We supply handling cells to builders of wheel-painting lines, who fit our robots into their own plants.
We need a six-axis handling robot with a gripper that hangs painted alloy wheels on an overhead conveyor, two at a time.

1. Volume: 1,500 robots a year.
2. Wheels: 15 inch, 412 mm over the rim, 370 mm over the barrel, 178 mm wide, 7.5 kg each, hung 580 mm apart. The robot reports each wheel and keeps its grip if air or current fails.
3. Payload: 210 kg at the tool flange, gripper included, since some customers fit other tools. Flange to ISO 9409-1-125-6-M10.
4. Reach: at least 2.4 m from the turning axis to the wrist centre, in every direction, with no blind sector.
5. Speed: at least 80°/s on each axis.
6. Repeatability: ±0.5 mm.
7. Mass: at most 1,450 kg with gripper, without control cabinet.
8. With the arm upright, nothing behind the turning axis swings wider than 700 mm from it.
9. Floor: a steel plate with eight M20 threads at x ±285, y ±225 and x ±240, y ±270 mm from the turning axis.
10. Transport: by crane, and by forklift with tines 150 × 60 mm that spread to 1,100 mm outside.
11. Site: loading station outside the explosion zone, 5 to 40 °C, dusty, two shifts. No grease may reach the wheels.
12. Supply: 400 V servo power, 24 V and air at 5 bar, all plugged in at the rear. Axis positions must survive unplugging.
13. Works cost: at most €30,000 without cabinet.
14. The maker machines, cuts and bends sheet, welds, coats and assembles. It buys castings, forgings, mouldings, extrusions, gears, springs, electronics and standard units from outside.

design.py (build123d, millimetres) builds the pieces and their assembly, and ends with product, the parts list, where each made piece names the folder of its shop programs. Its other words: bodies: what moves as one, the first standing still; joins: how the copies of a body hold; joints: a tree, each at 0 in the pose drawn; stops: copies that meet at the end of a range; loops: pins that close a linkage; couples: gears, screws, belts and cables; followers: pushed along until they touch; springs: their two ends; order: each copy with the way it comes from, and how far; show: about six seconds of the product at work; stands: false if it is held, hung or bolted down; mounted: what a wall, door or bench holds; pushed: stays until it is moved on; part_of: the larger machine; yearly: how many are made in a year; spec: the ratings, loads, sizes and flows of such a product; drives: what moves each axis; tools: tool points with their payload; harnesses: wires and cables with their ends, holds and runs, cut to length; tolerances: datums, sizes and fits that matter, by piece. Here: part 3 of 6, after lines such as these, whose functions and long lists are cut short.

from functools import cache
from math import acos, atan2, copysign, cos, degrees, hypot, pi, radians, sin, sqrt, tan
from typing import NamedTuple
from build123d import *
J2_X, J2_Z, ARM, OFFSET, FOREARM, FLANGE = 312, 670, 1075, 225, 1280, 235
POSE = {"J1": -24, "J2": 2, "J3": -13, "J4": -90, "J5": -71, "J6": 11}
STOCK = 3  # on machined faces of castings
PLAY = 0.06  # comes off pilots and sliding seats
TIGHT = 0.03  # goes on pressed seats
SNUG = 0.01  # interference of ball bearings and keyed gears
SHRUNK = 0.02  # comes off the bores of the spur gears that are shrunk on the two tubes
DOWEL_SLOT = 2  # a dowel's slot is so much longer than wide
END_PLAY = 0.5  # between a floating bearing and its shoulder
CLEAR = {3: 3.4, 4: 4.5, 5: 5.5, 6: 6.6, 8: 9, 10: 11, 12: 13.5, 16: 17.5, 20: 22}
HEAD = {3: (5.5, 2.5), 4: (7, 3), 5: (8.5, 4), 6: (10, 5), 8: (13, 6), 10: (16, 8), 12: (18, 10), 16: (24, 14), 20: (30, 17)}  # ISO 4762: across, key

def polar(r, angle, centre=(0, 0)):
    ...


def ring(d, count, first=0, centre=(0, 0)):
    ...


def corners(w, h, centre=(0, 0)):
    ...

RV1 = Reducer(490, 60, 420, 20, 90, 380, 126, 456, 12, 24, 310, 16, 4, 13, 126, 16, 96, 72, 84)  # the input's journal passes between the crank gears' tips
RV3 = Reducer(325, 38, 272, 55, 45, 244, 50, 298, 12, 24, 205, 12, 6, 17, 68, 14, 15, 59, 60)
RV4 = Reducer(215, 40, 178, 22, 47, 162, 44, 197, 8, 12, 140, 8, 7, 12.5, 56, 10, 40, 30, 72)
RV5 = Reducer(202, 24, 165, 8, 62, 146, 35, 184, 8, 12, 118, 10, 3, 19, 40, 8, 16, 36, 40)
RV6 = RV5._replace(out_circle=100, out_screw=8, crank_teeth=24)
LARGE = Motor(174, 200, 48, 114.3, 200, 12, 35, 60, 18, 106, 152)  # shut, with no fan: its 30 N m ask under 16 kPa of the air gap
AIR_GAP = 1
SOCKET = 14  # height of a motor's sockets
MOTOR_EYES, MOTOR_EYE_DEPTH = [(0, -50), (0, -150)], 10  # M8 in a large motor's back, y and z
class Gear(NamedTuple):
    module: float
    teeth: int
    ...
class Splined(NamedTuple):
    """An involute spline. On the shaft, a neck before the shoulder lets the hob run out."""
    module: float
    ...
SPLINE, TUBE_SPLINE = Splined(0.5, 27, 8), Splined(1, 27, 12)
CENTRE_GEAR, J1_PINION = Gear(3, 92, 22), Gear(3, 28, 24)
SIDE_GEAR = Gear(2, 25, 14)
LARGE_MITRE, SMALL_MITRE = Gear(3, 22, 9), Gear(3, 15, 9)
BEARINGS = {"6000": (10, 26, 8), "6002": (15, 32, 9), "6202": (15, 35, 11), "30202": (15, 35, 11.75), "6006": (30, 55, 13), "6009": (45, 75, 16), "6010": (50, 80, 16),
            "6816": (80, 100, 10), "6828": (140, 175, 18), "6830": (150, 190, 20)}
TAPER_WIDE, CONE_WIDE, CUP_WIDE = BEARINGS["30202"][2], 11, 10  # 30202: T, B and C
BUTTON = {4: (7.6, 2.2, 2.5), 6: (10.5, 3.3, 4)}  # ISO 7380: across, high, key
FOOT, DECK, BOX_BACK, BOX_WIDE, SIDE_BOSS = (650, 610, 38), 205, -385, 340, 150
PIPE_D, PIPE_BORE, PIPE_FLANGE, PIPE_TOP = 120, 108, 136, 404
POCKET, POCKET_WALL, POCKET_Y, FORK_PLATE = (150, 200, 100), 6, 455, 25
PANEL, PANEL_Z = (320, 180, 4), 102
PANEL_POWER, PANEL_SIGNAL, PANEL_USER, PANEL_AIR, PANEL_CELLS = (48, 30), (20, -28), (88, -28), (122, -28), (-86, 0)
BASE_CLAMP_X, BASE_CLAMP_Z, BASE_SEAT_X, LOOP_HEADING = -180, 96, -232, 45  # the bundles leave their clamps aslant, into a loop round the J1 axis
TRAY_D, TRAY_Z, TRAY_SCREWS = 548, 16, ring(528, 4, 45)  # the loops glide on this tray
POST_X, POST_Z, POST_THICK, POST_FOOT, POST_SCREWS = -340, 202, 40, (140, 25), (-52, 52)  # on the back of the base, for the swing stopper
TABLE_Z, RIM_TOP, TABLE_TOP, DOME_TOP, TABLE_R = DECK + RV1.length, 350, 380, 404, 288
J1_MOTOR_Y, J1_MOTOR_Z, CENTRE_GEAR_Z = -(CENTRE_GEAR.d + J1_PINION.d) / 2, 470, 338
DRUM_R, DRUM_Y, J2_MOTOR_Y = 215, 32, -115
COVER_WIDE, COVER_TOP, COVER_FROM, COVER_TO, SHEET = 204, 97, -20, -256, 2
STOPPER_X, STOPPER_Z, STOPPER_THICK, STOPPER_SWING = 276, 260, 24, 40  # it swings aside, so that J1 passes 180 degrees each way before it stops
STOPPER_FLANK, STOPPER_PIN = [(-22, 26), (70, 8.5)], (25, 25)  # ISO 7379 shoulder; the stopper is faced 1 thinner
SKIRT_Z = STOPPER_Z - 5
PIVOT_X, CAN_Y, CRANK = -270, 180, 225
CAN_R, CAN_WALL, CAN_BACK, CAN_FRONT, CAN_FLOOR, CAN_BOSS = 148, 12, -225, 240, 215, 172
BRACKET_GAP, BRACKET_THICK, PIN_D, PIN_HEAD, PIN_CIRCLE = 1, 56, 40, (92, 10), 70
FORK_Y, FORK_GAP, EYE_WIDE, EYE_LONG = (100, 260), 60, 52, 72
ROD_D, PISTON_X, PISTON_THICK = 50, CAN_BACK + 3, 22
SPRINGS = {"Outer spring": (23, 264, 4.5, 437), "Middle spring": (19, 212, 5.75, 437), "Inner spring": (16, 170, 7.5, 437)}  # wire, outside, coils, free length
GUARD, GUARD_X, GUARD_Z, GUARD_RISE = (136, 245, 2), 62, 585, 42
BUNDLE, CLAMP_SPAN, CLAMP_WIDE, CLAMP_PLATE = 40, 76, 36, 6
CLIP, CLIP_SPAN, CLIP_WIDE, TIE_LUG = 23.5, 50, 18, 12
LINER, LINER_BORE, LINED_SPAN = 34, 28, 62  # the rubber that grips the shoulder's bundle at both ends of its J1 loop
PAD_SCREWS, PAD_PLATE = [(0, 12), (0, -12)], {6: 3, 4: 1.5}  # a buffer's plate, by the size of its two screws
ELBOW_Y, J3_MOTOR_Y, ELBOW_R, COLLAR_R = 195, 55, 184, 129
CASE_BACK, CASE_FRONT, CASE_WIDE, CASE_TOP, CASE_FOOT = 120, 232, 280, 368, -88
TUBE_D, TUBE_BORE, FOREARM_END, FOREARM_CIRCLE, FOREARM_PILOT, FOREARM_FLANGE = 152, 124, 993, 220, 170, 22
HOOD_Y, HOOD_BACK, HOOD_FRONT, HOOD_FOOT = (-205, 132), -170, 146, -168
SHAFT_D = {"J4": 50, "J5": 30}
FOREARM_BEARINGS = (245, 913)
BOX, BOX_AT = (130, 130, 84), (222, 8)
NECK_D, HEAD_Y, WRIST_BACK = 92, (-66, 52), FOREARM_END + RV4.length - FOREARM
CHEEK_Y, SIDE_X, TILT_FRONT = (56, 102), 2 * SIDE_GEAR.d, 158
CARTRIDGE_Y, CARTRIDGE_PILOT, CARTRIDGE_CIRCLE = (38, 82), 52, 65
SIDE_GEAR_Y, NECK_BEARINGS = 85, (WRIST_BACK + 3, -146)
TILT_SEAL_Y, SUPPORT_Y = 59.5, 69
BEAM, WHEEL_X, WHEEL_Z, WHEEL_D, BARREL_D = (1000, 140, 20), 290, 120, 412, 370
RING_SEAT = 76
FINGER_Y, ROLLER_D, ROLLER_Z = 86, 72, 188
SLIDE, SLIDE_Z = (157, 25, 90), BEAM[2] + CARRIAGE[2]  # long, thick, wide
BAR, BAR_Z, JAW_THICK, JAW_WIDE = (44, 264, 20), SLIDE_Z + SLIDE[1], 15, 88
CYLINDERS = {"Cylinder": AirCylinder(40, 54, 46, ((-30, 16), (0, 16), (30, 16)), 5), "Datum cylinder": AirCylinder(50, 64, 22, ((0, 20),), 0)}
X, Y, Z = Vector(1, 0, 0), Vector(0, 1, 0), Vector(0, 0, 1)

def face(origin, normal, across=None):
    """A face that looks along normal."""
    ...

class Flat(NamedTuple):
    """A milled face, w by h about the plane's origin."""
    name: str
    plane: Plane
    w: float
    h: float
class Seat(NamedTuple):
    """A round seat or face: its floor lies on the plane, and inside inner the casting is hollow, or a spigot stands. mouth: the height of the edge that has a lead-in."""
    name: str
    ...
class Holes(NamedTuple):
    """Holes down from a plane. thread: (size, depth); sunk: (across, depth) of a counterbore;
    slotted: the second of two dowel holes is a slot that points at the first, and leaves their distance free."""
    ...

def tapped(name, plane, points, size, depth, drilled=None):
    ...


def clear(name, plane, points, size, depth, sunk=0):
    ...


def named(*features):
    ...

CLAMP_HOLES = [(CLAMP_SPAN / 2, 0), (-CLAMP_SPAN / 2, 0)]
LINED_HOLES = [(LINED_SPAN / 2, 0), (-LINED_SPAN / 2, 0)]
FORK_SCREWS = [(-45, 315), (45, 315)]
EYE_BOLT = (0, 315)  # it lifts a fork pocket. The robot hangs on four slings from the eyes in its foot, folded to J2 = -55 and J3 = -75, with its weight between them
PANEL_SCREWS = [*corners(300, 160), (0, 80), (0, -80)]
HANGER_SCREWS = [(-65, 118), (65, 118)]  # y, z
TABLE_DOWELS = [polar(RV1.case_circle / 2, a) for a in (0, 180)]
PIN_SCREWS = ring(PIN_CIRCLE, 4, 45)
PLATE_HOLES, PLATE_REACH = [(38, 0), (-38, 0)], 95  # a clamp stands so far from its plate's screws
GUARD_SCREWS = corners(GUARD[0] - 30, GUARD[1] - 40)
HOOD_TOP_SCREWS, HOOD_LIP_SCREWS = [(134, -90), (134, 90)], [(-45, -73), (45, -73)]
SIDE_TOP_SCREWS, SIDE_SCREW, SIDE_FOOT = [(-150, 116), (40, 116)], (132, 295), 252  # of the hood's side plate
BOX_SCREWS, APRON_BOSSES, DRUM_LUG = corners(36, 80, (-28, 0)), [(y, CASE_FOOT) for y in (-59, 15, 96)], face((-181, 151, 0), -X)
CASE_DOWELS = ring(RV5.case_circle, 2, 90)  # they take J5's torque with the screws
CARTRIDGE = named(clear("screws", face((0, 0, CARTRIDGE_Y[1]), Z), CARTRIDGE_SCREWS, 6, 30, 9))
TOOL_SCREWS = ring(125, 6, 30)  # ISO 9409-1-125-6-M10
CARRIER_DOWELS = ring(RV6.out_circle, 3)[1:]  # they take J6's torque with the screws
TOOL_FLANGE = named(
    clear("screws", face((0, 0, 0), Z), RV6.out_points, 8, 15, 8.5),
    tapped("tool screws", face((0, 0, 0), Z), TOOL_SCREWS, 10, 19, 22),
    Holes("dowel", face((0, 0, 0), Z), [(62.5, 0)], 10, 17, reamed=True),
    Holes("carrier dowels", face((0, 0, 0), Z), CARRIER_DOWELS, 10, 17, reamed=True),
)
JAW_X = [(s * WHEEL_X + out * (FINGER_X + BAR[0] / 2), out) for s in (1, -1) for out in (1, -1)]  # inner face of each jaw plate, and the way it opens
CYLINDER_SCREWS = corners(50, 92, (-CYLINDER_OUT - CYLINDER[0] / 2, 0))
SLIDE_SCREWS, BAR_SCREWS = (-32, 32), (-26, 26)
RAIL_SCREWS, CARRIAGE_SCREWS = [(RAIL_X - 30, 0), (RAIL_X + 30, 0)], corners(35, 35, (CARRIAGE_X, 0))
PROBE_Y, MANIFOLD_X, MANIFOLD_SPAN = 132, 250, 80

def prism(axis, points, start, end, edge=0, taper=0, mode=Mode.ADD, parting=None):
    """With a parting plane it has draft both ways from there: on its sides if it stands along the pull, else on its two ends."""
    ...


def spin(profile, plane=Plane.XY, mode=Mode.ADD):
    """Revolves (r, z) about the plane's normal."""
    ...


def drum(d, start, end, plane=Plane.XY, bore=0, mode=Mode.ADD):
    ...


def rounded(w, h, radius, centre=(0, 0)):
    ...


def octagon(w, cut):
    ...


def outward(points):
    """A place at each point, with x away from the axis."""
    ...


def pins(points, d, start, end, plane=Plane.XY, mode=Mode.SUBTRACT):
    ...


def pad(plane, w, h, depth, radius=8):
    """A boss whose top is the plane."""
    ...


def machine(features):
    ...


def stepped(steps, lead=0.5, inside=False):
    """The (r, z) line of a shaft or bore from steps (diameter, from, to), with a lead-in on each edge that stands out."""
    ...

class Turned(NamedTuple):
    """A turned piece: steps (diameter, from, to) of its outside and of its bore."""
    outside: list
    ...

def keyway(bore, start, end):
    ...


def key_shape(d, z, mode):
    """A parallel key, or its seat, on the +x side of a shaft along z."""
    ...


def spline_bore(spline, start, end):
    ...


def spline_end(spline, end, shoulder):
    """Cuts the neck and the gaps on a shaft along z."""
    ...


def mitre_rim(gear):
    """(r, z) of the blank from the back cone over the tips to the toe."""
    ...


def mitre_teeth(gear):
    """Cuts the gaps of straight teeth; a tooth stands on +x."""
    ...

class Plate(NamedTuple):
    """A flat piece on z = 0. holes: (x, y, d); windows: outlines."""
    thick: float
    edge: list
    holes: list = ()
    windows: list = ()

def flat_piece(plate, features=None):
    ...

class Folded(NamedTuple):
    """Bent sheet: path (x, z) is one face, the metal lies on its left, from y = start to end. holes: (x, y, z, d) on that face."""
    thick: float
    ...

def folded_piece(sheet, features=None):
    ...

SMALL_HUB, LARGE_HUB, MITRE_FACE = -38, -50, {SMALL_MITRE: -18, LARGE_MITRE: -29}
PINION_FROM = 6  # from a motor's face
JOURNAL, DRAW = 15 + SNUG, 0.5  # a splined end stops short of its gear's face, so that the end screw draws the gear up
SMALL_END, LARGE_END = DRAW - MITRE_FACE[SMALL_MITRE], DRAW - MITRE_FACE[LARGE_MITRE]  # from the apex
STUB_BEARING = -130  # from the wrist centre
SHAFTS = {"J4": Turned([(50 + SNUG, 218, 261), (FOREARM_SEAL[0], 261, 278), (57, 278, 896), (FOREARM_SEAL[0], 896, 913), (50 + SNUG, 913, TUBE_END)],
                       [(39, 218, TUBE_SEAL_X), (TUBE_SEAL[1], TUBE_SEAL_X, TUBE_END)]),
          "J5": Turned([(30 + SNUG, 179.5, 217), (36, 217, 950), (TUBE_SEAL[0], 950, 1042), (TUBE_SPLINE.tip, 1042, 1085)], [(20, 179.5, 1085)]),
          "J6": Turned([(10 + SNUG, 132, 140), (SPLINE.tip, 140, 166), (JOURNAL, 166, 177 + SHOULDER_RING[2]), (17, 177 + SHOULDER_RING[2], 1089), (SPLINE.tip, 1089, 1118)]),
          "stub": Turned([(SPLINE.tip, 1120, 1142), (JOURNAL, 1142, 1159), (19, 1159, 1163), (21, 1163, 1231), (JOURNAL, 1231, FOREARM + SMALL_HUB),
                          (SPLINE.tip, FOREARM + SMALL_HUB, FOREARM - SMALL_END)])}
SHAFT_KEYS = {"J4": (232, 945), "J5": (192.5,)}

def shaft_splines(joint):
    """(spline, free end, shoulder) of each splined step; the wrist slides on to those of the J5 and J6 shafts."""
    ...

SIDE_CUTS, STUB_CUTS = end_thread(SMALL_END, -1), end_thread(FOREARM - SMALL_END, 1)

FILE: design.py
def drive_shaft(joint, features=None):
    outside, bore = SHAFTS[joint]
    r = bore[0][0] / 2 if bore else 0
    mouth = stepped(bore, inside=True)[:1:-1] if bore[1:] else [(r, outside[-1][2])]
    with BuildPart() as shaft:
        spin([*stepped(outside), *mouth, (r, outside[0][1])])
        for z in SHAFT_KEYS.get(joint, ()):
            key_shape(SHAFT_D[joint], z, Mode.SUBTRACT)
        for splined in shaft_splines(joint):
            spline_end(*splined)
        machine(features or {})
    return shaft.part


def make_j4_shaft():
    return drive_shaft("J4")


def make_j5_shaft():
    return drive_shaft("J5")


def make_j6_shaft():
    return drive_shaft("J6")


def make_stub_shaft():
    return drive_shaft("stub", STUB_CUTS)


COUPLING = Turned([(28, STUB_BEARING - 60, STUB_BEARING - 2), (20, STUB_BEARING - 2, STUB_BEARING)], [(SPLINE.bore, STUB_BEARING - 60, STUB_BEARING - 9), (15, STUB_BEARING - 9, STUB_BEARING)])


def make_coupling_sleeve():
    with BuildPart() as sleeve:
        spin(COUPLING.profile)
        spline_bore(SPLINE, *COUPLING.bore[0][1:])
    return sleeve.part


class Mitre(NamedTuple):
    """A mitre gear below its apex: steps of its hub, up to the back cone, and of its bore."""
    gear: Gear
    hub: list
    bore: list
    spline: Splined = SPLINE

    @property
    def outside(self):
        rim = mitre_rim(self.gear)
        *steps, (d, start) = self.hub
        return stepped([*steps, (d, start, rim[0][1])])[:-2] + [(d / 2, rim[0][1]), *rim]

    @property
    def inside(self):
        (r, z), floor = mitre_rim(self.gear)[-1], MITRE_FACE[self.gear]
        line = stepped(self.bore, inside=True)
        if self.bore[1:]:  # the relief behind the spline ends in a flat drill's floor
            line[2:4] = [(self.bore[0][0] / 2, self.bore[0][2])]
        return line + [(round(r - 0.4 - (z - floor), 2), floor), (r - 0.4, z)]


MITRES = {"small": Mitre(SMALL_MITRE, [(23, SMALL_HUB, SMALL_HUB + 2), (27, SMALL_HUB + 2)], [(SPLINE.bore, SMALL_HUB, MITRE_FACE[SMALL_MITRE])]),
          "driven": Mitre(LARGE_MITRE, [(30, LARGE_HUB)], [(SPLINE.bore, LARGE_HUB, MITRE_FACE[LARGE_MITRE])]),
          "driving": Mitre(LARGE_MITRE, [(45 + SNUG, NECK_BEARINGS[0], NECK_BEARINGS[1] + 16), (52, NECK_BEARINGS[1] + 16)],
                           [(TUBE_SPLINE.bore, NECK_BEARINGS[0], -194), (30, -194, STUB_BEARING), (32 - SNUG, STUB_BEARING, STUB_BEARING + 9), (33, STUB_BEARING + 9, SMALL_HUB - 11),
                            (35 - SNUG, SMALL_HUB - 11, MITRE_FACE[LARGE_MITRE])], TUBE_SPLINE)}


def mitre_gear(mitre):
    with BuildPart() as wheel:
        spin(mitre.outside + mitre.inside[::-1])
        mitre_teeth(mitre.gear)
        spline_bore(mitre.spline, *mitre.bore[0][1:])
    return wheel.part


def make_small_mitre_gear():
    return mitre_gear(MITRES["small"])


def make_j5_driven_mitre():
    return mitre_gear(MITRES["driven"])


def make_j5_driving_mitre():
    return mitre_gear(MITRES["driving"])


# ---------------------------------------------------------------- Turned pieces
CABLE_PIPE = Turned([(PIPE_FLANGE + 4 * TIGHT, DECK - 10, DECK), (PIPE_D, DECK, PIPE_TOP)], [(PIPE_BORE, DECK - 10, PIPE_TOP)])
PIPE_INSIDE = stepped(CABLE_PIPE.bore, 3, inside=True)  # the cables bend over its mouth
PIVOT_PIN = Turned([(PIN_D - PLAY, -BRACKET_THICK - 25, 0), (PIN_HEAD[0], 0, PIN_HEAD[1])])
CRANK_PIN = Turned([(PIN_D - PLAY, CAN_Y - 58 - FORK_Y[1], 0), (PIN_HEAD[0], 0, PIN_HEAD[1])])
PIN_HEADS = clear("screws", face((0, 0, PIN_HEAD[1]), Z), PIN_SCREWS, 6, PIN_HEAD[1], 5)
PIN_CUTS = named(PIN_HEADS)  # the pins run dry, in bushes with graphite plugs
PISTON = Turned([(2 * (CAN_R - CAN_WALL - 4), 0, PISTON_THICK), (134, PISTON_THICK, 32)], [(22, 0, PISTON_THICK), (ROD_D + PLAY, PISTON_THICK, 32)])  # clear of the cast bore
ROD_WIPER, GUIDE_END = (ROD_D, 60, 7), 37  # the wiper lies before the bush, in the same bore
GUIDE_BUSH = Turned([(76, -6, 0), (60, 0, GUIDE_END)], [(ROD_D + 0.2, -6, GUIDE_END)])
TAPER_BACKS = CARTRIDGE_Y[0] + TAPER_WIDE, CARTRIDGE_Y[1] - TAPER_WIDE
CARTRIDGE_BLANK = Turned([(CARTRIDGE_PILOT - PLAY, CARTRIDGE_Y[0], HEAD_Y[1]), (80 + SNUG, HEAD_Y[1], SUPPORT_Y + 10), (85, SUPPORT_Y + 10, CARTRIDGE_Y[1])],
                         [(35 - SNUG, CARTRIDGE_Y[0], TAPER_BACKS[0]), (30, *TAPER_BACKS), (35 - SNUG, TAPER_BACKS[1], CARTRIDGE_Y[1])])
CONE_FRONTS = CARTRIDGE_Y[0] + CONE_WIDE, CARTRIDGE_Y[1] - CONE_WIDE
# The end screw clamps cones and spacer as one stack. Each spacer is ground to the gap measured between its own cones, less 0.01 for the preload
BEARING_SPACER = Turned([(20, *CONE_FRONTS)], [(15.2, *CONE_FRONTS)])
NECK_SLEEVE = Turned([(74.8, NECK_BEARINGS[0] + 16, NECK_BEARINGS[1])], [(68, NECK_BEARINGS[0] + 16, NECK_BEARINGS[1])])
MITRE_SPACER = Turned([(20, HEAD_Y[0] - 9, LARGE_HUB)], [(15.5, HEAD_Y[0] - 9, LARGE_HUB)])
IDLER_ROOM = SIDE_GEAR_Y - END_PLAY / 2, SIDE_GEAR_Y + SIDE_GEAR.width + END_PLAY / 2
IDLER_PIN = Turned([(36, CARTRIDGE_Y[1] + 0.75, IDLER_ROOM[0]), (25 - PLAY / 2, *IDLER_ROOM), (20 - SNUG, IDLER_ROOM[1], CHEEK_Y[1] + 8 - DRAW)])  # a screw draws its shoulder against the cover
IDLER_CUTS = named(tapped("screw", face((0, 0, IDLER_PIN.outside[-1][2]), Z), [(0, 0)], 8, 17.5, 20))
CENTRING_RING = Turned([(80 - PLAY, -5, 0), (RING_SEAT + 2 * TIGHT, 0, 12)], [(64, -5, 12)])  # pressed into the beam, it stands in the tool flange's recess
# ISO 9409-1-125-6-M10: 160 h8, recess 80 H7. The web between its two recesses closes the J6 carrier's bore
FLANGE_BLANK = Turned([(160, -19, 0)], [(RV6.carrier, -19, -15), (0, -15, -6), (80, -6, 0)])
COVER_POST = Turned([(20, 0, COVER_TOP - LARGE.square / 2)], [(9, 0, COVER_TOP - LARGE.square / 2)])
GUARD_POST = Turned([(18, 0, GUARD_RISE)], [(9, 0, GUARD_RISE)])
FINGER_SHOULDER, FINGER_TIP = ROLLER_Z - 3, ROLLER_Z + 21.5  # the tip ends short of the hub's floor, so that the screw clamps hub and washer
FINGER = Turned([(20, BAR_Z + BAR[2], FINGER_SHOULDER), (16 - PLAY, FINGER_SHOULDER, FINGER_TIP)])
FINGER_CUTS = named(tapped("root", face((0, 0, BAR_Z + BAR[2]), -Z), [(0, 0)], 10, 20), tapped("tip", face((0, 0, FINGER_TIP), Z), [(0, 0)], 8, 16))
ROLLER_HUB = Turned([(52 + 5 * TIGHT, 2, 24), (56, 24, 26)], [(16, 2, 22), (9, 22, 26)])  # the roller lies between this flange and a washer
ROLLER = Turned([(ROLLER_D, 2, 24)], [(52, 2, 24)])
ROD_LENGTH = round(J2_X - CRANK - PIVOT_X - EYE_LONG - PISTON_X - PISTON_THICK)
ROD_CUTS = named(tapped("piston end", face((0, 0, 0), -Z), [(0, 0)], 20, 42), tapped("eye end", face((0, 0, ROD_LENGTH), Z), [(0, 0)], 20, 42))
ROD_FLATS = (46, 20, ROD_LENGTH - 12)  # for the spanner that tightens rod and eye on their stud: across, width, place
STUD, STUD_OUT = 70, 32


def turned_piece(blank, features=None):
    with BuildPart() as piece:
        spin(blank.profile)
        machine(features or {})
    return piece.part


def make_cable_pipe():
    with BuildPart() as pipe:
        spin(stepped(CABLE_PIPE.outside) + PIPE_INSIDE[::-1])
    return pipe.part


def make_pivot_pin():
    return turned_piece(PIVOT_PIN, PIN_CUTS)


def make_crank_pin():
    return turned_piece(CRANK_PIN, PIN_CUTS)


def make_piston():
    return turned_piece(PISTON)


def make_cartridge():
    return turned_piece(CARTRIDGE_BLANK, CARTRIDGE)


def make_neck_sleeve():
    return turned_piece(NECK_SLEEVE)


def make_mitre_spacer():
    return turned_piece(MITRE_SPACER)


def make_idler_pin():
    return turned_piece(IDLER_PIN, IDLER_CUTS)


def make_bearing_spacer():
    return turned_piece(BEARING_SPACER)


def make_centring_ring():
    return turned_piece(CENTRING_RING)


def make_tool_flange():
    return turned_piece(FLANGE_BLANK, TOOL_FLANGE)


def make_cover_post():
    return turned_piece(COVER_POST)


def make_guard_post():
    return turned_piece(GUARD_POST)


def make_finger():
    return turned_piece(FINGER, FINGER_CUTS)


def make_roller_hub():
    return turned_piece(ROLLER_HUB)


def make_roller():
    return turned_piece(ROLLER)


def make_balancer_rod():
    with BuildPart() as rod:
        drum(ROD_D, 0, ROD_LENGTH)
        flats, wide, z = ROD_FLATS
        for side in (1, -1):
            prism("y", corners(10, wide, (side * (flats / 2 + 5), z)), -ROD_D, ROD_D, mode=Mode.SUBTRACT)
        machine(ROD_CUTS)
    return rod.part


CRANK_AT = polar(CRANK, 180 - POSE["J2"], (J2_X - PIVOT_X, 0))  # the rod's pin, from the can's pivot
ROD_BACK = hypot(*CRANK_AT) - EYE_LONG - ROD_LENGTH
SPRING_LENGTH = CAN_FLOOR - ROD_BACK


def coil_spring(name):
    wire, outside, *_ = SPRINGS[name]
    with BuildPart() as spring:
        drum(outside, 0, SPRING_LENGTH, bore=outside - 2 * wire)  # the room that the coils take
    return spring.part


def make_outer_spring():
    return coil_spring("Outer spring")


def make_middle_spring():
    return coil_spring("Middle spring")


def make_inner_spring():
    return coil_spring("Inner spring")


# ---------------------------------------------------------------- Sheet and plate
def wrap_edge(sheet, extra=()):
    """The outline of the plate that closes a bent wrap."""
    return [sheet.path[0], *[(*p, sheet.radius) for p in sheet.path[1:-1]], sheet.path[-1], *extra]

def saddle(d, span, wide, lug=0):
    """A hat-shaped strap over a bundle of diameter d; the lug has an eye for a cable tie."""
    r, end = d / 2, span / 2 + 8
    holes = [(s * span / 2, 0, 0, CLEAR[6]) for s in (1, -1)] + [(end + lug - 7, 0, 0, 8)] * bool(lug)
    return Folded(SHEET, [(-end, 0), (-r, 0), (-r, d), (r, d), (r, 0), (end + lug, 0)], -wide / 2, wide / 2, holes)


HALF_COVER, CLINCH_HOLE = COVER_WIDE / 2, 8.7
MOTOR_COVER = Folded(SHEET, [(-HALF_COVER, -80), (-HALF_COVER, COVER_TOP - 24), (24 - HALF_COVER, COVER_TOP), (HALF_COVER - 24, COVER_TOP), (HALF_COVER, COVER_TOP - 24), (HALF_COVER, -80)],
                     COVER_TO, COVER_FROM, [(0, z, COVER_TOP, CLEAR[8]) for _, z in MOTOR_EYES])
COVER_END = Plate(SHEET, wrap_edge(MOTOR_COVER, [(HALF_COVER - 18, -COVER_TOP, 5), (18 - HALF_COVER, -COVER_TOP, 5)]))
HOOD = Folded(SHEET, [(HOOD_Y[1], HOOD_FOOT), (HOOD_Y[0] + 50, HOOD_FOOT), (HOOD_Y[0], HOOD_FOOT + 50), (HOOD_Y[0], CASE_TOP - 65), (HOOD_Y[0] + 65, CASE_TOP), (HOOD_Y[1], CASE_TOP)],
              -HOOD_FRONT, -HOOD_BACK, [*[(y, -x, CASE_TOP, CLEAR[6]) for x, y in HOOD_TOP_SCREWS], *[(y, -x, CASE_TOP, CLINCH_HOLE) for x, y in SIDE_TOP_SCREWS]])
HOOD_SIDE = Folded(SHEET, [(102, CASE_TOP + SHEET), (CASE_WIDE / 2, CASE_TOP + SHEET), (CASE_WIDE / 2, SIDE_FOOT)], -HOOD_FRONT, -HOOD_BACK,
                   [*[(y, -x, CASE_TOP + SHEET, CLEAR[6]) for x, y in SIDE_TOP_SCREWS], (CASE_WIDE / 2, -SIDE_SCREW[0], SIDE_SCREW[1], CLEAR[6])])
HOOD_END = Plate(SHEET, wrap_edge(HOOD))
HOOD_LIP = Plate(SHEET, [*wrap_edge(HOOD)[:3], (HOOD_Y[0], -60), (96, -60), (HOOD_Y[1], -112)], [(*p, CLINCH_HOLE) for p in HOOD_LIP_SCREWS])
CABLE_CLAMP, CABLE_CLIP = saddle(BUNDLE, CLAMP_SPAN, CLAMP_WIDE), saddle(CLIP, CLIP_SPAN, CLIP_WIDE, TIE_LUG)
LINED_CLIP = saddle(LINER, LINED_SPAN, CLIP_WIDE)
ARM_PLATE = Plate(CLAMP_PLATE, rounded(98, PLATE_REACH + 36, 8, (0, PLATE_REACH / 2)), [(*p, CLEAR[8]) for p in PLATE_HOLES])
ARM_PLATE_CUTS = named(tapped("clamp screws", face((0, PLATE_REACH, CLAMP_PLATE), Z), CLAMP_HOLES, 6, 9))
ELBOW_PLATE = Plate(6, [(-12, -30, 6), (20, -30, 6), (112, 40, 6), (112, 140, 6), (20, 140, 6), (-12, 60, 6)], [(0, 14, CLEAR[8]), (0, -14, CLEAR[8])])
ELBOW_PLATE_CUTS = named(tapped("clamp screws", face((92, 90, 6), Z, Y), CLAMP_HOLES, 6, 9))
CABLE_GUARD = Folded(SHEET, [(-GUARD[0] / 2, 4 - GUARD_RISE), (-GUARD[0] / 2, 0), (GUARD[0] / 2, 0), (GUARD[0] / 2, 4 - GUARD_RISE)], -GUARD[1] / 2, GUARD[1] / 2,
                     [(*p, 0, CLEAR[8]) for p in GUARD_SCREWS])
FORK_FOOT = Plate(FORK_PLATE, rounded(POCKET[0], 270, 10, (0, 405)))
FORK_CUTS = named(clear("screws", face((0, 0, FORK_PLATE), Z), FORK_SCREWS, 16, FORK_PLATE), clear("eye bolt", face((0, 0, FORK_PLATE), Z), [EYE_BOLT], 20, FORK_PLATE))
SWING_STOPPER = Plate(STOPPER_THICK, [(x, side * y, r) for side in (-1, 1) for (x, y), r in list(zip(STOPPER_FLANK, (21, 7)))[::-side]])
STOPPER_CUTS = named(Flat("underside", face((24, 0, 0), -Z), 100, 60), Flat("top", face((24, 0, STOPPER_THICK), Z), 100, 60),
                     Holes("pivot", face((0, 0, STOPPER_THICK), Z), [(0, 0)], STOPPER_PIN[0], STOPPER_THICK + 2, reamed=True))
POST_FLANK = [(POST_FOOT[0] / 2, -STOCK), (POST_FOOT[0] / 2, POST_FOOT[1], 3), (35, POST_FOOT[1], 6), (10, SKIRT_Z - POST_Z, 12), (10, STOPPER_Z + STOPPER_THICK - POST_Z, 2)]
STOP_POST = Plate(POST_THICK, [(side * x, *rest) for side in (1, -1) for x, *rest in POST_FLANK[::side]])  # bolted, to be changed after a crash
POST_CUTS = named(Flat("foot", face((0, 0, POST_THICK / 2), -Y), POST_FOOT[0] + 10, POST_THICK + 10),
                  clear("screws", face((0, POST_FOOT[1], POST_THICK / 2), Y), [(x, 0) for x in POST_SCREWS], 16, POST_FOOT[1]))
# The cables are strapped to the hanger outside the base; it goes in through the panel's window
CABLE_HANGER = Folded(4, [(BASE_SEAT_X - 4, 130), (BASE_SEAT_X - 4, BASE_CLAMP_Z), (BASE_CLAMP_X + 48, BASE_CLAMP_Z)], -92, 108, [(BASE_SEAT_X - 4, *p, CLEAR[8]) for p in HANGER_SCREWS])
HANGER_CUTS = named(*[tapped(name, face((BASE_CLAMP_X, y, BASE_CLAMP_Z), -Z, (*polar(1, LOOP_HEADING + 90), 0)), holes, 6, 7)
                      for name, y, holes in (("clamp screws", 60, CLAMP_HOLES), ("clip screws", -40, LINED_HOLES))])
CABLE_TRAY = Plate(SHEET, [(*p, 60) for p in ring(TRAY_D, 16)], [(*p, CLEAR[6]) for p in TRAY_SCREWS] + [(0, 0, 20)])


class Housing(NamedTuple):
    """The bulkhead housing of a heavy-duty connector, B series: lengths of its flange, between its screws, of its collar and of its insert."""
    flange: float
    span: float
    collar: float
    insert: float

    @property
    def screws(self):
        return corners(self.span, 32)


SIZE_24B, SIZE_10B = Housing(140, 130, 120, 108), Housing(93, 83, 73, 62)
# The power socket's six modules and the places of their contacts: 4 poles 40 A 830 V, 12 poles 10 A 250 V, 6 poles 16 A 500 V
HEAVY, FINE, MEDIUM = [(2.5 * (-1) ** k, 8 * k - 12) for k in range(4)], [(4.5 - 4.5 * (k // 4), 6 * (k % 4) - 9) for k in range(12)], [(3.5 - 7 * (k // 3), 9 * (k % 3) - 9) for k in range(6)]
MODULES, MODULE = (HEAVY, HEAVY, FINE, HEAVY, MEDIUM, MEDIUM), (14.7, 34)
MODULE_X = [(2.5 - k) * MODULE[0] for k in range(len(MODULES))]
CELL_BOX_SCREWS = corners(88, 88)
SCREEN_SCREWS = [(PANEL_SIGNAL[0] + x, -55) for x in (28, -24)]  # earth the encoder cables' screens on the panel's bare inside
CONNECTOR_PANEL = Plate(PANEL[2], rounded(*PANEL[:2], 8), [*[(*p, CLEAR[6]) for p in PANEL_SCREWS], (*PANEL_AIR, 16.5), (*PANEL_USER, 20.5)],
                        [rounded(SIZE_24B.insert + 3, 36, 2, PANEL_POWER), rounded(SIZE_10B.insert + 3, 36, 2, PANEL_SIGNAL), rounded(78, 78, 3, PANEL_CELLS)])
PANEL_UNITS = [tapped(name, face((*at, PANEL[2]), Z), points, 4, 6) for name, at, points in
               (("power", PANEL_POWER, SIZE_24B.screws), ("signal", PANEL_SIGNAL, SIZE_10B.screws), ("cells", PANEL_CELLS, CELL_BOX_SCREWS))]
PANEL_CUTS = named(*PANEL_UNITS, tapped("screens", face((0, 0, PANEL[2]), Z), SCREEN_SCREWS, 4, 6))


def jaw_frame(k):
    """On the inner face of a jaw plate, x the way it opens, z out of the flange."""
    x, out = JAW_X[k]
    return Pos(x, 0, 0) * Rot(0, 0, 0 if out > 0 else 180)


def is_outer(k):
    return JAW_X[k][0] * JAW_X[k][1] > 0


def cylinder_frame(k):
    """On the beam: the outer cylinders lie behind it, the inner ones before it."""
    return jaw_frame(k) * (Rot(180, 0, 0) if is_outer(k) else Pos(-SLIDE[0], 0, BEAM[2]))


def cylinder_kind(k):
    return "Cylinder" if is_outer(k) else "Datum cylinder"


def cylinder_part(k, part):
    return f"{cylinder_kind(k)} {part}-{k // 2 + 1}"


GRIPPER_BEAM = Plate(BEAM[2], [(-BEAM[0] / 2, -60, 6), (-130, -60, 30), (-80, -80, 30), (80, -80, 30), (130, -60, 30), (BEAM[0] / 2, -60, 6),
                               (BEAM[0] / 2, 60, 6), (130, 60, 30), (80, 80, 30), (-80, 80, 30), (-130, 60, 30), (-BEAM[0] / 2, 60, 6)],
                     [(0, 0, RING_SEAT - 2 * STOCK)], [rounded(70, 60, 12, (x, 0)) for x in (345, -345)])
BEAM_TOP = face((0, 0, BEAM[2]), Z)
BEAM_CUTS = named(
    clear("tool screws", BEAM_TOP, TOOL_SCREWS, 10, BEAM[2], 11),
    Holes("dowel", BEAM_TOP, TOOL_FLANGE["dowel"].points, 10, BEAM[2] + 2, reamed=True),
    Seat("ring seat", face((0, 0, -0.5), Z), RING_SEAT, BEAM[2] + 1, RING_SEAT - 2 * STOCK),
    tapped("cylinder screws", BEAM_TOP, [tuple((cylinder_frame(k) * Pos(*p)).position)[:2] for k in range(4) for p in CYLINDER_SCREWS], 8, BEAM[2] + 3),
    tapped("rail screws", BEAM_TOP, [tuple((jaw_frame(k) * Pos(*p)).position)[:2] for k in range(4) for p in RAIL_SCREWS], 6, BEAM[2] + 2),
    tapped("manifold screws", BEAM_TOP, corners(2 * MANIFOLD_X, MANIFOLD_SPAN), 6, BEAM[2] + 2),
)
BAR_LEVEL, OUTER_LEVEL, INNER_LEVEL = BAR_Z + BAR[2] / 2, -CYLINDERS["Cylinder"].high / 2, BEAM[2] + CYLINDERS["Datum cylinder"].high / 2
OUTER_JAW = Plate(JAW_THICK, [(-JAW_WIDE / 2, -58, 3), (JAW_WIDE / 2, -58, 3), (JAW_WIDE / 2, 108, 3), (-JAW_WIDE / 2, 108, 3)], [(0, -14, 38)], [rounded(42, 32, 4, (0, 58))])
OUTER_JAW_CUTS = named(clear("slide screws", face((0, 0, JAW_THICK), Z), [(y, OUTER_LEVEL) for y in SLIDE_SCREWS], 8, JAW_THICK, 8),
                       clear("bar screws", face((0, 0, JAW_THICK), Z), [(y, BAR_LEVEL) for y in BAR_SCREWS], 10, JAW_THICK, 8))
INNER_JAW = Plate(20, rounded(JAW_WIDE, 17, 2, (0, SLIDE_Z - 8.5)))  # hangs under the slide's tail
INNER_JAW_CUTS = named(clear("slide screws", face((0, 0, INNER_JAW.thick), Z), [(y, INNER_LEVEL) for y in SLIDE_SCREWS], 8, INNER_JAW.thick),
                       tapped("tail screws", face((0, SLIDE_Z, INNER_JAW.thick / 2), Y), [(14, 0), (-14, 0)], 8, 20))
JAW_SLIDE, SLIDE_TOP, SEAT_SCREWS = Plate(SLIDE[1], corners(SLIDE[0], SLIDE[2], (-SLIDE[0] / 2, 0))), face((0, 0, SLIDE[1]), Z), corners(22, 20)
SLIDE_CUTS = named(
    clear("carriage screws", SLIDE_TOP, CARRIAGE_SCREWS, 6, SLIDE[1], 7),
    clear("tail screws", SLIDE_TOP, [(INNER_JAW.thick / 2 - SLIDE[0], y) for y, _ in INNER_JAW_CUTS["tail screws"].points], 8, SLIDE[1], 11),
    tapped("seat screws", SLIDE_TOP, [(x - BAR[0] / 2, y) for x, y in SEAT_SCREWS], 8, SLIDE[1] + 3),
)
JAW_BAR = Plate(BAR[2], rounded(*BAR[:2], 4, (0, (PROBE_Y - FINGER_Y) / 2)))
BAR_CUTS = named(
    clear("finger screws", face((0, 0, 0), -Z), [(0, FINGER_Y), (0, -FINGER_Y)], 10, BAR[2], 10),
    tapped("jaw screws", face((BAR[0] / 2, 0, BAR[2] / 2), X), [(y, 0) for y in BAR_SCREWS], 10, 21),
    clear("seat screws", face((0, 0, BAR[2]), Z), SEAT_SCREWS, 8, BAR[2], 9),
    Holes("probes", face((0, 0, BAR[2]), Z), [(0, PROBE_Y)], 20.5, BAR[2] + 1),
)


def make_motor_cover():
    return folded_piece(MOTOR_COVER)


def make_cover_end():
    return flat_piece(COVER_END)


def make_elbow_hood():
    return folded_piece(HOOD)


def make_hood_side():
    return folded_piece(HOOD_SIDE)


def make_hood_end():
    return flat_piece(HOOD_END)


def make_hood_lip():
    return flat_piece(HOOD_LIP)


def make_cable_clamp():
    return folded_piece(CABLE_CLAMP)


def make_cable_clip():
    return folded_piece(CABLE_CLIP)


def make_lined_clip():
    return folded_piece(LINED_CLIP)


def make_cable_tray():
    return flat_piece(CABLE_TRAY)


def make_arm_plate():
    return flat_piece(ARM_PLATE, ARM_PLATE_CUTS)


def make_elbow_plate():
    return flat_piece(ELBOW_PLATE, ELBOW_PLATE_CUTS)


def make_cable_guard():
    return folded_piece(CABLE_GUARD)


def make_fork_foot():
    return flat_piece(FORK_FOOT, FORK_CUTS)


def make_stop_post():
    return flat_piece(STOP_POST, POST_CUTS)


def make_swing_stopper():
    return flat_piece(SWING_STOPPER, STOPPER_CUTS)


def make_cable_hanger():
    return folded_piece(CABLE_HANGER, HANGER_CUTS)


def make_fork_pocket():
    length, w, h = POCKET
    with BuildPart() as pocket:
        prism("x", rounded(w, h, 2 * POCKET_WALL), -length / 2, length / 2)
        prism("x", rounded(w - 2 * POCKET_WALL, h - 2 * POCKET_WALL, POCKET_WALL), -length / 2, length / 2, mode=Mode.SUBTRACT)
    return pocket.part


def make_connector_panel():
    return flat_piece(CONNECTOR_PANEL, PANEL_CUTS)


def make_gripper_beam():
    return flat_piece(GRIPPER_BEAM, BEAM_CUTS)


def make_outer_jaw():
    return flat_piece(OUTER_JAW, OUTER_JAW_CUTS)


def make_inner_jaw():
    return flat_piece(INNER_JAW, INNER_JAW_CUTS)


def make_jaw_slide():
    return flat_piece(JAW_SLIDE, SLIDE_CUTS)


def make_jaw_bar():
    return flat_piece(JAW_BAR, BAR_CUTS)


BOARD, BOARD_HOLES, BOX_WALL, BOARD_Z = (80, 56, 1.6), corners(70, 46), 3, 12
BOARD_PLUGS = {"J1": ((-20, -14), ["+24V", "0V", "GRIP", "OPEN", "WHEEL1", "WHEEL2"]),  # from the robot
               "J2": ((-22, 10), ["+24VF", "0V", "WHEEL1", "WHEEL2"]),  # to the wheel sensors
               "J3": ((26, -10), ["GRIP", "0V", "OPEN"])}  # to the valve


def make_tool_board():
    return flat_piece(Plate(BOARD[2], corners(*BOARD[:2]), [(*p, 3.2) for p in BOARD_HOLES]))


# ---------------------------------------------------------------- Bought parts
def race(rv):
    """The radial depth of a reducer's main bearings, each side of the carrier's diameter."""
    return (rv.barrel - rv.carrier) / 4


def cranks(rv):
    return ring(2 * rv.crank_r, 3)


def posts(rv, grow, start, end, mode):
    """The three posts that join a carrier's plates."""
    inner, outer, half = rv.out_circle / 2 - 1.2 * rv.out_screw - grow, rv.carrier / 2 - race(rv) - 1 + grow, 27 + grow
    for group in (60, 180, 300):
        prism("z", [*[polar(outer, group + half * k / 3) for k in range(-3, 4)], polar(inner, group + half), polar(inner, group - half)], start, end, mode=mode)


def dowel_slots(points, d, start, end):
    """The pilot centres a reducer. Its dowels stand in radial slots, whose flanks take torque and leave the dowels' distance free"""
    with BuildSketch(Plane.XY.offset(start)) as slots:
        with Locations(*outward(points)):
            SlotCenterToCenter(DOWEL_SLOT, d)
    extrude(slots.sketch, end - start, mode=Mode.SUBTRACT)


def o_ring_groove(d, z):
    drum(d + 1, z - 2, z + 2, bore=d - 5, mode=Mode.SUBTRACT)


@cache
def make_reducer_case(rv):
    s, r, end = race(rv), rv.barrel / 2 - PLAY / 2, max(rv.thick, rv.length - 7)
    bore = rv.carrier / 2 + s
    with BuildPart() as case:
        spin([(bore, -rv.pilot), (r - 1, -rv.pilot), (r, 1 - rv.pilot), (r, 0), (rv.flange / 2, 0), (rv.flange / 2, rv.thick - 1), (rv.flange / 2 - 1, rv.thick),
              *([(r, rv.thick), (r, end)] if end > rv.thick else []), (bore, end), (bore, rv.level(0.56)), (bore - s / 2, rv.level(0.56)), (bore - s / 2, rv.level(0.22)), (bore, rv.level(0.22))])
        o_ring_groove(rv.barrel, -4)
        if rv is RV1:
            pins(rv.case_points, rv.case_screw, 0, 32)
            dowel_slots(TABLE_DOWELS, 10, 0, 13)
        else:
            pins(rv.case_points, CLEAR[rv.case_screw], 0, rv.thick)
        if rv is RV5:
            dowel_slots(CASE_DOWELS, 10, rv.thick - 13, rv.thick)
        if rv in (RV3, RV4):
            pins(rv.case_points, HEAD[rv.case_screw][0] + 1, rv.thick - rv.case_screw - 1, rv.thick)
    return case.part


@cache
def make_reducer_carrier(rv):
    r, s = rv.carrier / 2 - PLAY / 2, race(rv)
    seat, bore = rv.carrier / 2 - s, (rv.bore - SNUG) / 2
    with BuildPart() as carrier:
        spin([(bore, -rv.pilot), (r, -rv.pilot), (r, rv.level(0.06)), (seat, rv.level(0.06)), (seat, rv.level(0.22)), (bore, rv.level(0.22))])
        posts(rv, 0, rv.level(0.22), rv.level(0.56), Mode.ADD)
        spin([(bore, rv.level(0.56)), (seat, rv.level(0.56)), (seat, rv.level(0.56) + main_width(rv)), (r, rv.level(0.56) + main_width(rv)), (r, rv.length - 1), (r - 1, rv.length), (bore, rv.length)])
        pins(cranks(rv), round(rv.gear_d / 3), -rv.pilot, rv.level(0.8))
        if rv in (RV5, RV6):  # shoulders of the input's two bearings
            for z in (input_seats(rv)[0] + TAPER_WIDE, input_seats(rv)[1] - TAPER_WIDE - 4):
                drum(rv.bore + 1, z, z + 4, bore=30)
        if rv is RV1:  # seat of the centre gear's lower bearing
            _, outside, width = BEARINGS["6828"]
            drum(outside, -rv.pilot, width - rv.pilot, mode=Mode.SUBTRACT)
            drum(outside - 10, -rv.pilot, width + 1 - rv.pilot, mode=Mode.SUBTRACT)
        if rv is RV6:
            dowel_slots(CARRIER_DOWELS, 10, rv.length - 11, rv.length)
        if rv in (RV1, RV5):
            pins(rv.out_points, CLEAR[rv.out_screw], -rv.pilot, rv.length)
        else:
            pins(rv.out_points, rv.out_screw, rv.length - 2 * rv.out_screw, rv.length)
    return carrier.part


def input_seats(rv):
    """The backs of the two cones."""
    return -rv.pilot, rv.length - 9


def main_width(rv):
    return rv.level(0.22) - rv.level(0.06)


@cache
def make_main_bearing(rv):
    with BuildPart() as bearing:
        drum(rv.carrier + 2 * race(rv) - PLAY, 0, main_width(rv), bore=rv.carrier - 2 * race(rv))
    return bearing.part


@cache
def make_crankshaft(rv):
    with BuildPart() as crank:
        drum(rv.gear_d, rv.gear_back, rv.gear_back + rv.gear_w)
        drum(round(rv.gear_d / 3), rv.gear_back, rv.level(0.8))
    return crank.part


@cache
def make_cycloid_disc(rv):
    """One lobe less than the case has pins; the pins and the discs' throw are left out"""
    r, thick = rv.carrier / 2 + race(rv) / 2 - 0.5, (rv.level(0.56) - rv.level(0.22)) / 2 - 0.8
    with BuildPart() as disc:
        drum(2 * r, 0, thick, bore=rv.bore + 2)
        pins(ring(2 * r * (1 + 1 / rv.pins), rv.pins - 1), 4 * r / rv.pins, 0, thick)
        pins(cranks(rv), round(rv.gear_d / 3), 0, thick)
        posts(rv, 1.5, 0, thick, Mode.SUBTRACT)
    return disc.part


def sun(rv):
    """The plain outside of the input gear, whose teeth aren't drawn."""
    return 2 * rv.crank_r - rv.gear_d - 1


def splined_nose(end, shoulder):
    drum(SPLINE.tip, *sorted((end, shoulder)))
    spline_end(SPLINE, end, shoulder)
    drum(6, *sorted((end, end + copysign(12, shoulder - end))), mode=Mode.SUBTRACT)


@cache
def make_input_gear(joint):
    rv = REDUCERS[joint]
    back, front = rv.gear_back, rv.gear_back + rv.gear_w
    with BuildPart() as gear:
        drum(sun(rv), back, front)
        if joint == "J1":
            top = TABLE_Z - CENTRE_GEAR_Z
            drum(162, top, back - 1)
            drum(150 + TIGHT, TABLE_Z - 382, back)
            drum(BEARINGS["6828"][0], front, BEARINGS["6828"][2] - rv.pilot)
            drum(sun(rv), front, -rv.pilot)  # the teeth run on to the bearing
            key_shape(150, top - CENTRE_GEAR.width / 2, Mode.ADD)
            drum(128, -100, 0, mode=Mode.SUBTRACT)
        elif joint in ("J2", "J3"):
            motor = J2_MOTOR_Y - DRUM_Y if joint == "J2" else J3_MOTOR_Y - ELBOW_Y
            drum(52, motor + PINION_FROM, motor + LARGE.shaft_length + 8)
            drum(sun(rv) - 4, motor + LARGE.shaft_length, back)
            drum(LARGE.shaft, motor, motor + LARGE.shaft_length + 1, mode=Mode.SUBTRACT)
            keyway(LARGE.shaft, motor, motor + LARGE.shaft_length)
            drum(CLEAR[8], motor, front, mode=Mode.SUBTRACT)
        elif joint == "J4":
            start = FOREARM_BEARINGS[1] + 16 - FOREARM_END
            drum(59, start, back)
            drum(SHAFT_D["J4"] - SHRUNK, start, front, mode=Mode.SUBTRACT)
            keyway(SHAFT_D["J4"], start, front)
        elif joint == "J5":
            apex = rv.length - HEAD_Y[0]
            drum(JOURNAL, front, apex + LARGE_HUB)
            drum(19.5, front, -rv.pilot)
            splined_nose(apex - LARGE_END, apex + LARGE_HUB)
        else:
            apex = SIDE_X - TILT_FRONT
            drum(JOURNAL, apex - SMALL_HUB, rv.length - 9)
            drum(20, rv.length - 9, rv.length - 3)  # lock nut
            drum(19.5, apex - SMALL_HUB, -rv.pilot)
            splined_nose(apex + SMALL_END, apex - SMALL_HUB)
    return gear.part


def motor_section(m):
    return octagon(m.square, 0.29 * m.square)


def socket_place(m, which):
    """The mouth of a motor's power or encoder socket."""
    return face((m.square / 2 + SOCKET, 0, 60 - m.length) if which == "power" else (0.3 * m.square + SOCKET, 0, -m.length - m.cap + 13), X)


@cache
def make_motor_case(m):
    with BuildPart() as case:
        prism("z", octagon(m.square, 7), -m.flange, 0)
        prism("z", [(*p, 6) for p in motor_section(m)], -m.length, -m.flange)
        spin([(0, 0), (m.pilot / 2 - PLAY / 2, 0), (m.pilot / 2 - PLAY / 2, 7), (m.pilot / 2 - 1, 8), (m.shaft, 8), (m.shaft, 4), (0, 4)])
        o_ring_groove(m.pilot, 3.5)
        drum(26, -SOCKET - 2, 0, socket_place(m, "power"))
        spin([(0, 5), (m.shaft / 2 + 3, 5), (m.shaft / 2 + 3, -22), (m.stator / 2, -22), (m.stator / 2, 12 - m.length), (10, 12 - m.length), (10, -m.length), (0, -m.length)], mode=Mode.SUBTRACT)
        pins(ring(m.circle, 4, 45), CLEAR[m.screw], -m.flange, 0)
        if m is LARGE:
            pins([(y, -z) for y, z in MOTOR_EYES], 8, -MOTOR_EYE_DEPTH, 0, face((-m.square / 2, 0, 0), -X))
    return case.part


@cache
def make_motor_stator(m):
    bore, back = m.rotor / 2 + AIR_GAP, m.stator / 2
    with BuildPart() as stator:
        spin([(bore, -26, 4), (back, -26, 8), (back, 52 - m.length, 8), (bore, 52 - m.length, 4)])
    return stator.part


@cache
def make_motor_rotor(m):
    journal = m.shaft + 6 - PLAY
    with BuildPart() as rotor:
        spin(Turned([(20 - PLAY, -m.length - 8, 12.1 - m.length), (30, 12.1 - m.length, 60 - m.length), (m.rotor, 60 - m.length, -34), (journal + 8, -34, -22.1),
                     (journal, -22.1, PINION_FROM), (m.shaft - SNUG, PINION_FROM, m.shaft_length)]).profile)
        key_shape(m.shaft, (PINION_FROM + m.shaft_length) / 2, Mode.ADD)
        drum(8, m.shaft_length - 20, m.shaft_length, mode=Mode.SUBTRACT)
    return rotor.part


@cache
def make_motor_brake(m):
    with BuildPart() as brake:
        drum(0.76 * m.square, 12 - m.length, 46 - m.length, bore=31)
        drum(m.square, 36 - m.length, 39 - m.length, bore=0.6 * m.square, mode=Mode.SUBTRACT)
    return brake.part


@cache
def make_motor_encoder(m):
    back = -m.length - m.cap
    with BuildPart() as cap:
        prism("z", [(*p, 12) for p in octagon(0.92 * m.square, 0.26 * m.square)], back + 26, -m.length, edge=4)
        prism("z", rounded(0.6 * m.square, 0.5 * m.square, 16), back, back + 32, edge=5)
        pad(face((-0.08 * m.square, 0, back - 3), -Z), 0.2 * m.square, 0.38 * m.square, 4, 3)  # seat of the rating plate
        drum(16, -SOCKET - 6, 0, socket_place(m, "encoder"))
        drum(0.4 * m.square, -m.length - 10, -m.length, mode=Mode.SUBTRACT)
    return cap.part


@cache
def make_screw(size, length):
    head, key = HEAD[size]
    with BuildPart() as screw:
        spin([(0, -length), (size / 2, -length), (size / 2, 0), (head / 2, 0), (head / 2, 0.9 * size), (head / 2 - 0.1 * size, size), (0, size)])
        prism("z", ring(key / cos(radians(30)), 6), 0.45 * size, size, mode=Mode.SUBTRACT)
    return screw.part


@cache
def make_button_screw(size):
    head, high, key = BUTTON[size]
    with BuildPart() as screw:
        spin([(0, -2 * size), (size / 2, -2 * size), (size / 2, 0), (head / 2, 0), (head / 2, high, 0.85 * high), (0, high)])
        prism("z", ring(key / cos(radians(30)), 6), 0.4 * high, high, mode=Mode.SUBTRACT)
    return screw.part


@cache
def make_ring(bore, outside, width):
    """Plain bushes, washers and dowels."""
    with BuildPart() as piece:
        drum(outside, 0, width, bore=bore)
    return piece.part


@cache
def make_bearing_ring(number, inner):
    bore, outside, width = BEARINGS[number]
    split, rim = bore / 2 + 0.16 * (outside - bore), outside / 2 - 0.16 * (outside - bore)
    ball = min(0.3 * (outside - bore), 0.6 * width)
    with BuildPart() as piece:
        if inner:
            drum(2 * split, 0, width, bore=bore)
        else:
            spin([(split, 0.3), (rim, 0.3), (rim, 0), (outside / 2, 0), (outside / 2, width), (rim, width), (rim, width - 0.3), (split, width - 0.3)])
        spin(ring(ball, 8, 22.5, ((bore + outside) / 4, width / 2)), mode=Mode.ADD if inner else Mode.SUBTRACT)  # the row of balls or rollers
    return piece.part


@cache
def make_taper_ring(inner):
    """The cone with its rollers, or the cup, of a 30202; the cone's back lies on z = 0 and the cup's on z = T."""
    (bore, outside, back), front = BEARINGS["30202"], TAPER_WIDE - CUP_WIDE
    track = lambda z: (16 - 0.24 * (z - front), z)
    with BuildPart() as piece:
        if inner:
            spin([(bore / 2, 0), (11.5, 0), (11.5, front), track(front + 1), track(back - 2), (10, back - 2), (10, CONE_WIDE), (bore / 2, CONE_WIDE)])
        else:
            spin([track(front), (outside / 2, front), (outside / 2, back), track(back)])
    return piece.part


@cache
def make_lip_seal(bore, outside, width):
    """Its open side lies on z = 0 and looks toward the grease."""
    a, b = bore / 2, outside / 2
    with BuildPart() as seal:
        spin([(a, 0), (a + 1.2, 0), (a + 1.8, width - 1.2), (b - 1.2, width - 1.2), (b - 1.2, 0), (b, 0), (b, width), (a + 0.6, width), (a, width / 3)])
    return seal.part


@cache
def make_o_ring(seat):
    with BuildPart() as seal:
        Torus(seat / 2 - 1.25, 1.5)
    return seal.part


def make_key(d):
    with BuildPart() as key:
        key_shape(d, 0, Mode.ADD)
    return key.part


def make_set_screw(size, length):
    with BuildPart() as screw:
        spin([(0, -length), (size / 2 - 0.6, -length), (size / 2, 0.6 - length), (size / 2, 0), (0, 0)])
        prism("z", ring(size / 2 / cos(radians(30)), 6), -0.6 * size, 0, mode=Mode.SUBTRACT)
    return screw.part


def make_shoulder_screw():
    r, length = (STOPPER_PIN[0] - PLAY) / 2, STOPPER_PIN[1]
    with BuildPart() as screw:
        spin([(0, -27), (10, -27), (10, 0), (r, 0), (r, length), (18, length), (18, length + 15), (17, length + 16), (0, length + 16)])
        prism("z", ring(12 / cos(radians(30)), 6), length + 7, length + 16, mode=Mode.SUBTRACT)
    return screw.part


def hexagon(flats, start, end):
    prism("z", ring(flats / cos(radians(30)), 6), start, end)


@cache
def make_nut(size, flats, high):
    with BuildPart() as nut:
        hexagon(flats, 0, high)
        drum(size, 0, high, mode=Mode.SUBTRACT)
    return nut.part


def make_clinch_nut():
    with BuildPart() as nut:
        spin([(3, -0.9), (4.35, -0.9), (4.35, 0), (5.5, 0), (5.5, 4), (3, 4)])
    return nut.part


def make_stud():
    with BuildPart() as stud:
        drum(20, -STUD, 0)
    return stud.part


def make_grease_nipple():
    with BuildPart() as nipple:
        hexagon(13, 0, 4)
        spin([(0, -7), (5, -7), (5, 1), (2.5, 6), (2.5, 9), (3.3, 10.5), (2, 13), (0, 13)])
    return nipple.part


def make_grease_plug():
    with BuildPart() as plug:
        drum(10, -8, 0)
        prism("z", ring(5 / cos(radians(30)), 6), -4, 0, mode=Mode.SUBTRACT)
    return plug.part


def make_eye_bolt(length):
    with BuildPart() as bolt:
        spin([(0, -length), (10, -length), (10, 0), (20, 0), (19, 9), (9, 16), (0, 16)])
        with Locations(Pos(0, 0, 38) * Rot(0, 90, 0)):
            Torus(27, 7)
    return bolt.part


def make_stop_plate(size, screw):
    return flat_piece(Plate(PAD_PLATE[screw], rounded(*size[:2], 4), [(*p, CLEAR[screw]) for p in PAD_SCREWS]))


def make_stop_pad(size, screw):
    with BuildPart() as stop:
        prism("z", rounded(*size[:2], 4), PAD_PLATE[screw], size[2])
        pins(PAD_SCREWS, BUTTON[screw][0] + 1.5, 0, size[2])
    return stop.part


def make_panel_socket(size):
    with BuildPart() as socket:
        prism("z", rounded(size.flange, 43, 4), 0, 4)
        prism("z", rounded(size.collar, 43, 4), 4, 28)
        prism("z", rounded(size.collar - 6, 37, 2), 20, 28, mode=Mode.SUBTRACT)
        prism("z", rounded(size.insert, MODULE[1], 3), -14, 0)
        for x in MODULE_X if size is SIZE_24B else ():
            prism("z", corners(MODULE[0] - 0.4, MODULE[1], (x, 0)), 20, 26)
        pins(size.screws, CLEAR[4], 0, 4)
    return socket.part


def make_clip_liner():
    with BuildPart() as liner:
        prism("y", rounded(LINER, LINER, LINED_CLIP.radius, (0, LINER / 2)), -CLIP_WIDE / 2, CLIP_WIDE / 2)
        for start in (-CLIP_WIDE / 2 - 3, CLIP_WIDE / 2):  # lips over the clip's edges
            prism("y", rounded(LINER + 2 * SHEET, LINER + SHEET, 5, (0, (LINER + SHEET) / 2)), start, start + 3)
        drum(LINER_BORE, -CLIP_WIDE, CLIP_WIDE, face((0, 0, LINER / 2), Y), mode=Mode.SUBTRACT)
    return liner.part


@cache
def make_bulkhead(thread, length, flats, nose, bore=0):
    """A gland, air inlet or round socket: its thread points to -z."""
    with BuildPart() as fitting:
        hexagon(flats, 0, 6)
        spin([(0, -length), (thread / 2, -length), (thread / 2, 1), (flats / 2 - 1, 6), (flats / 2 - 1, nose, 2), (0, nose)])
        if bore:
            drum(bore, -length, nose, mode=Mode.SUBTRACT)
    return fitting.part


def make_battery_box():
    with BuildPart() as box:
        prism("z", rounded(100, 100, 6), 0, 4)
        prism("z", rounded(76, 76, 6), -50, 18)
        prism("z", rounded(70, 70, 12), -47, 14.5, mode=Mode.SUBTRACT)
        drum(4, -50, -47, mode=Mode.SUBTRACT)  # vent
        pins(CELL_BOX_SCREWS, CLEAR[4], 0, 4)
    return box.part


LID_POINTS = corners(BOX[0] - 16, BOX[1] - 16)
BOX_GLANDS = [face((-20, BOX[1] / 2, 42), Y), face((BOX[0] / 2, 24, 40), X), face((-BOX[0] / 2, -25, 52), -X)]


def make_service_box():
    length, wide, high = BOX
    with BuildPart() as box:
        prism("z", rounded(length, wide, 8), 0, high)
        prism("z", octagon(length - 2 * BOX_WALL, 18), BOX_WALL, high, mode=Mode.SUBTRACT)
        pins(BOARD_HOLES, 7, BOX_WALL, BOARD_Z, mode=Mode.ADD)
        pins(BOARD_HOLES, 3, BOARD_Z - 8, BOARD_Z)
        pins(LID_POINTS, 4, high - 14, high)
        pins(BOX_SCREWS, CLEAR[6], 0, BOX_WALL)
        for plane in BOX_GLANDS:
            drum(20, -BOX_WALL - 1, 0, plane, mode=Mode.SUBTRACT)
    return box.part

VALVE_SCREWS = [(10, 14), (10, -14)]


def make_box_lid():
    with BuildPart() as lid:
        prism("z", rounded(BOX[0] + 4, BOX[1] + 4, 10), 0, 12, edge=2)
        prism("z", octagon(BOX[0] - 2 * BOX_WALL, 18), 0, 3, mode=Mode.SUBTRACT)
        pins(LID_POINTS, CLEAR[4], 0, 12)
        pins(VALVE_SCREWS, 4, 5, 12)
    return lid.part


def make_valve():
    with BuildPart() as valve:
        prism("z", rounded(30, 54, 2, (10, 0)), 0, 24)
        prism("z", rounded(24, 112, 3, (10, 0)), 2, 28, edge=1)
        pins(VALVE_SCREWS, CLEAR[4], 0, 28)
        pins(VALVE_SCREWS, 8, 24, 28)
    return valve.part
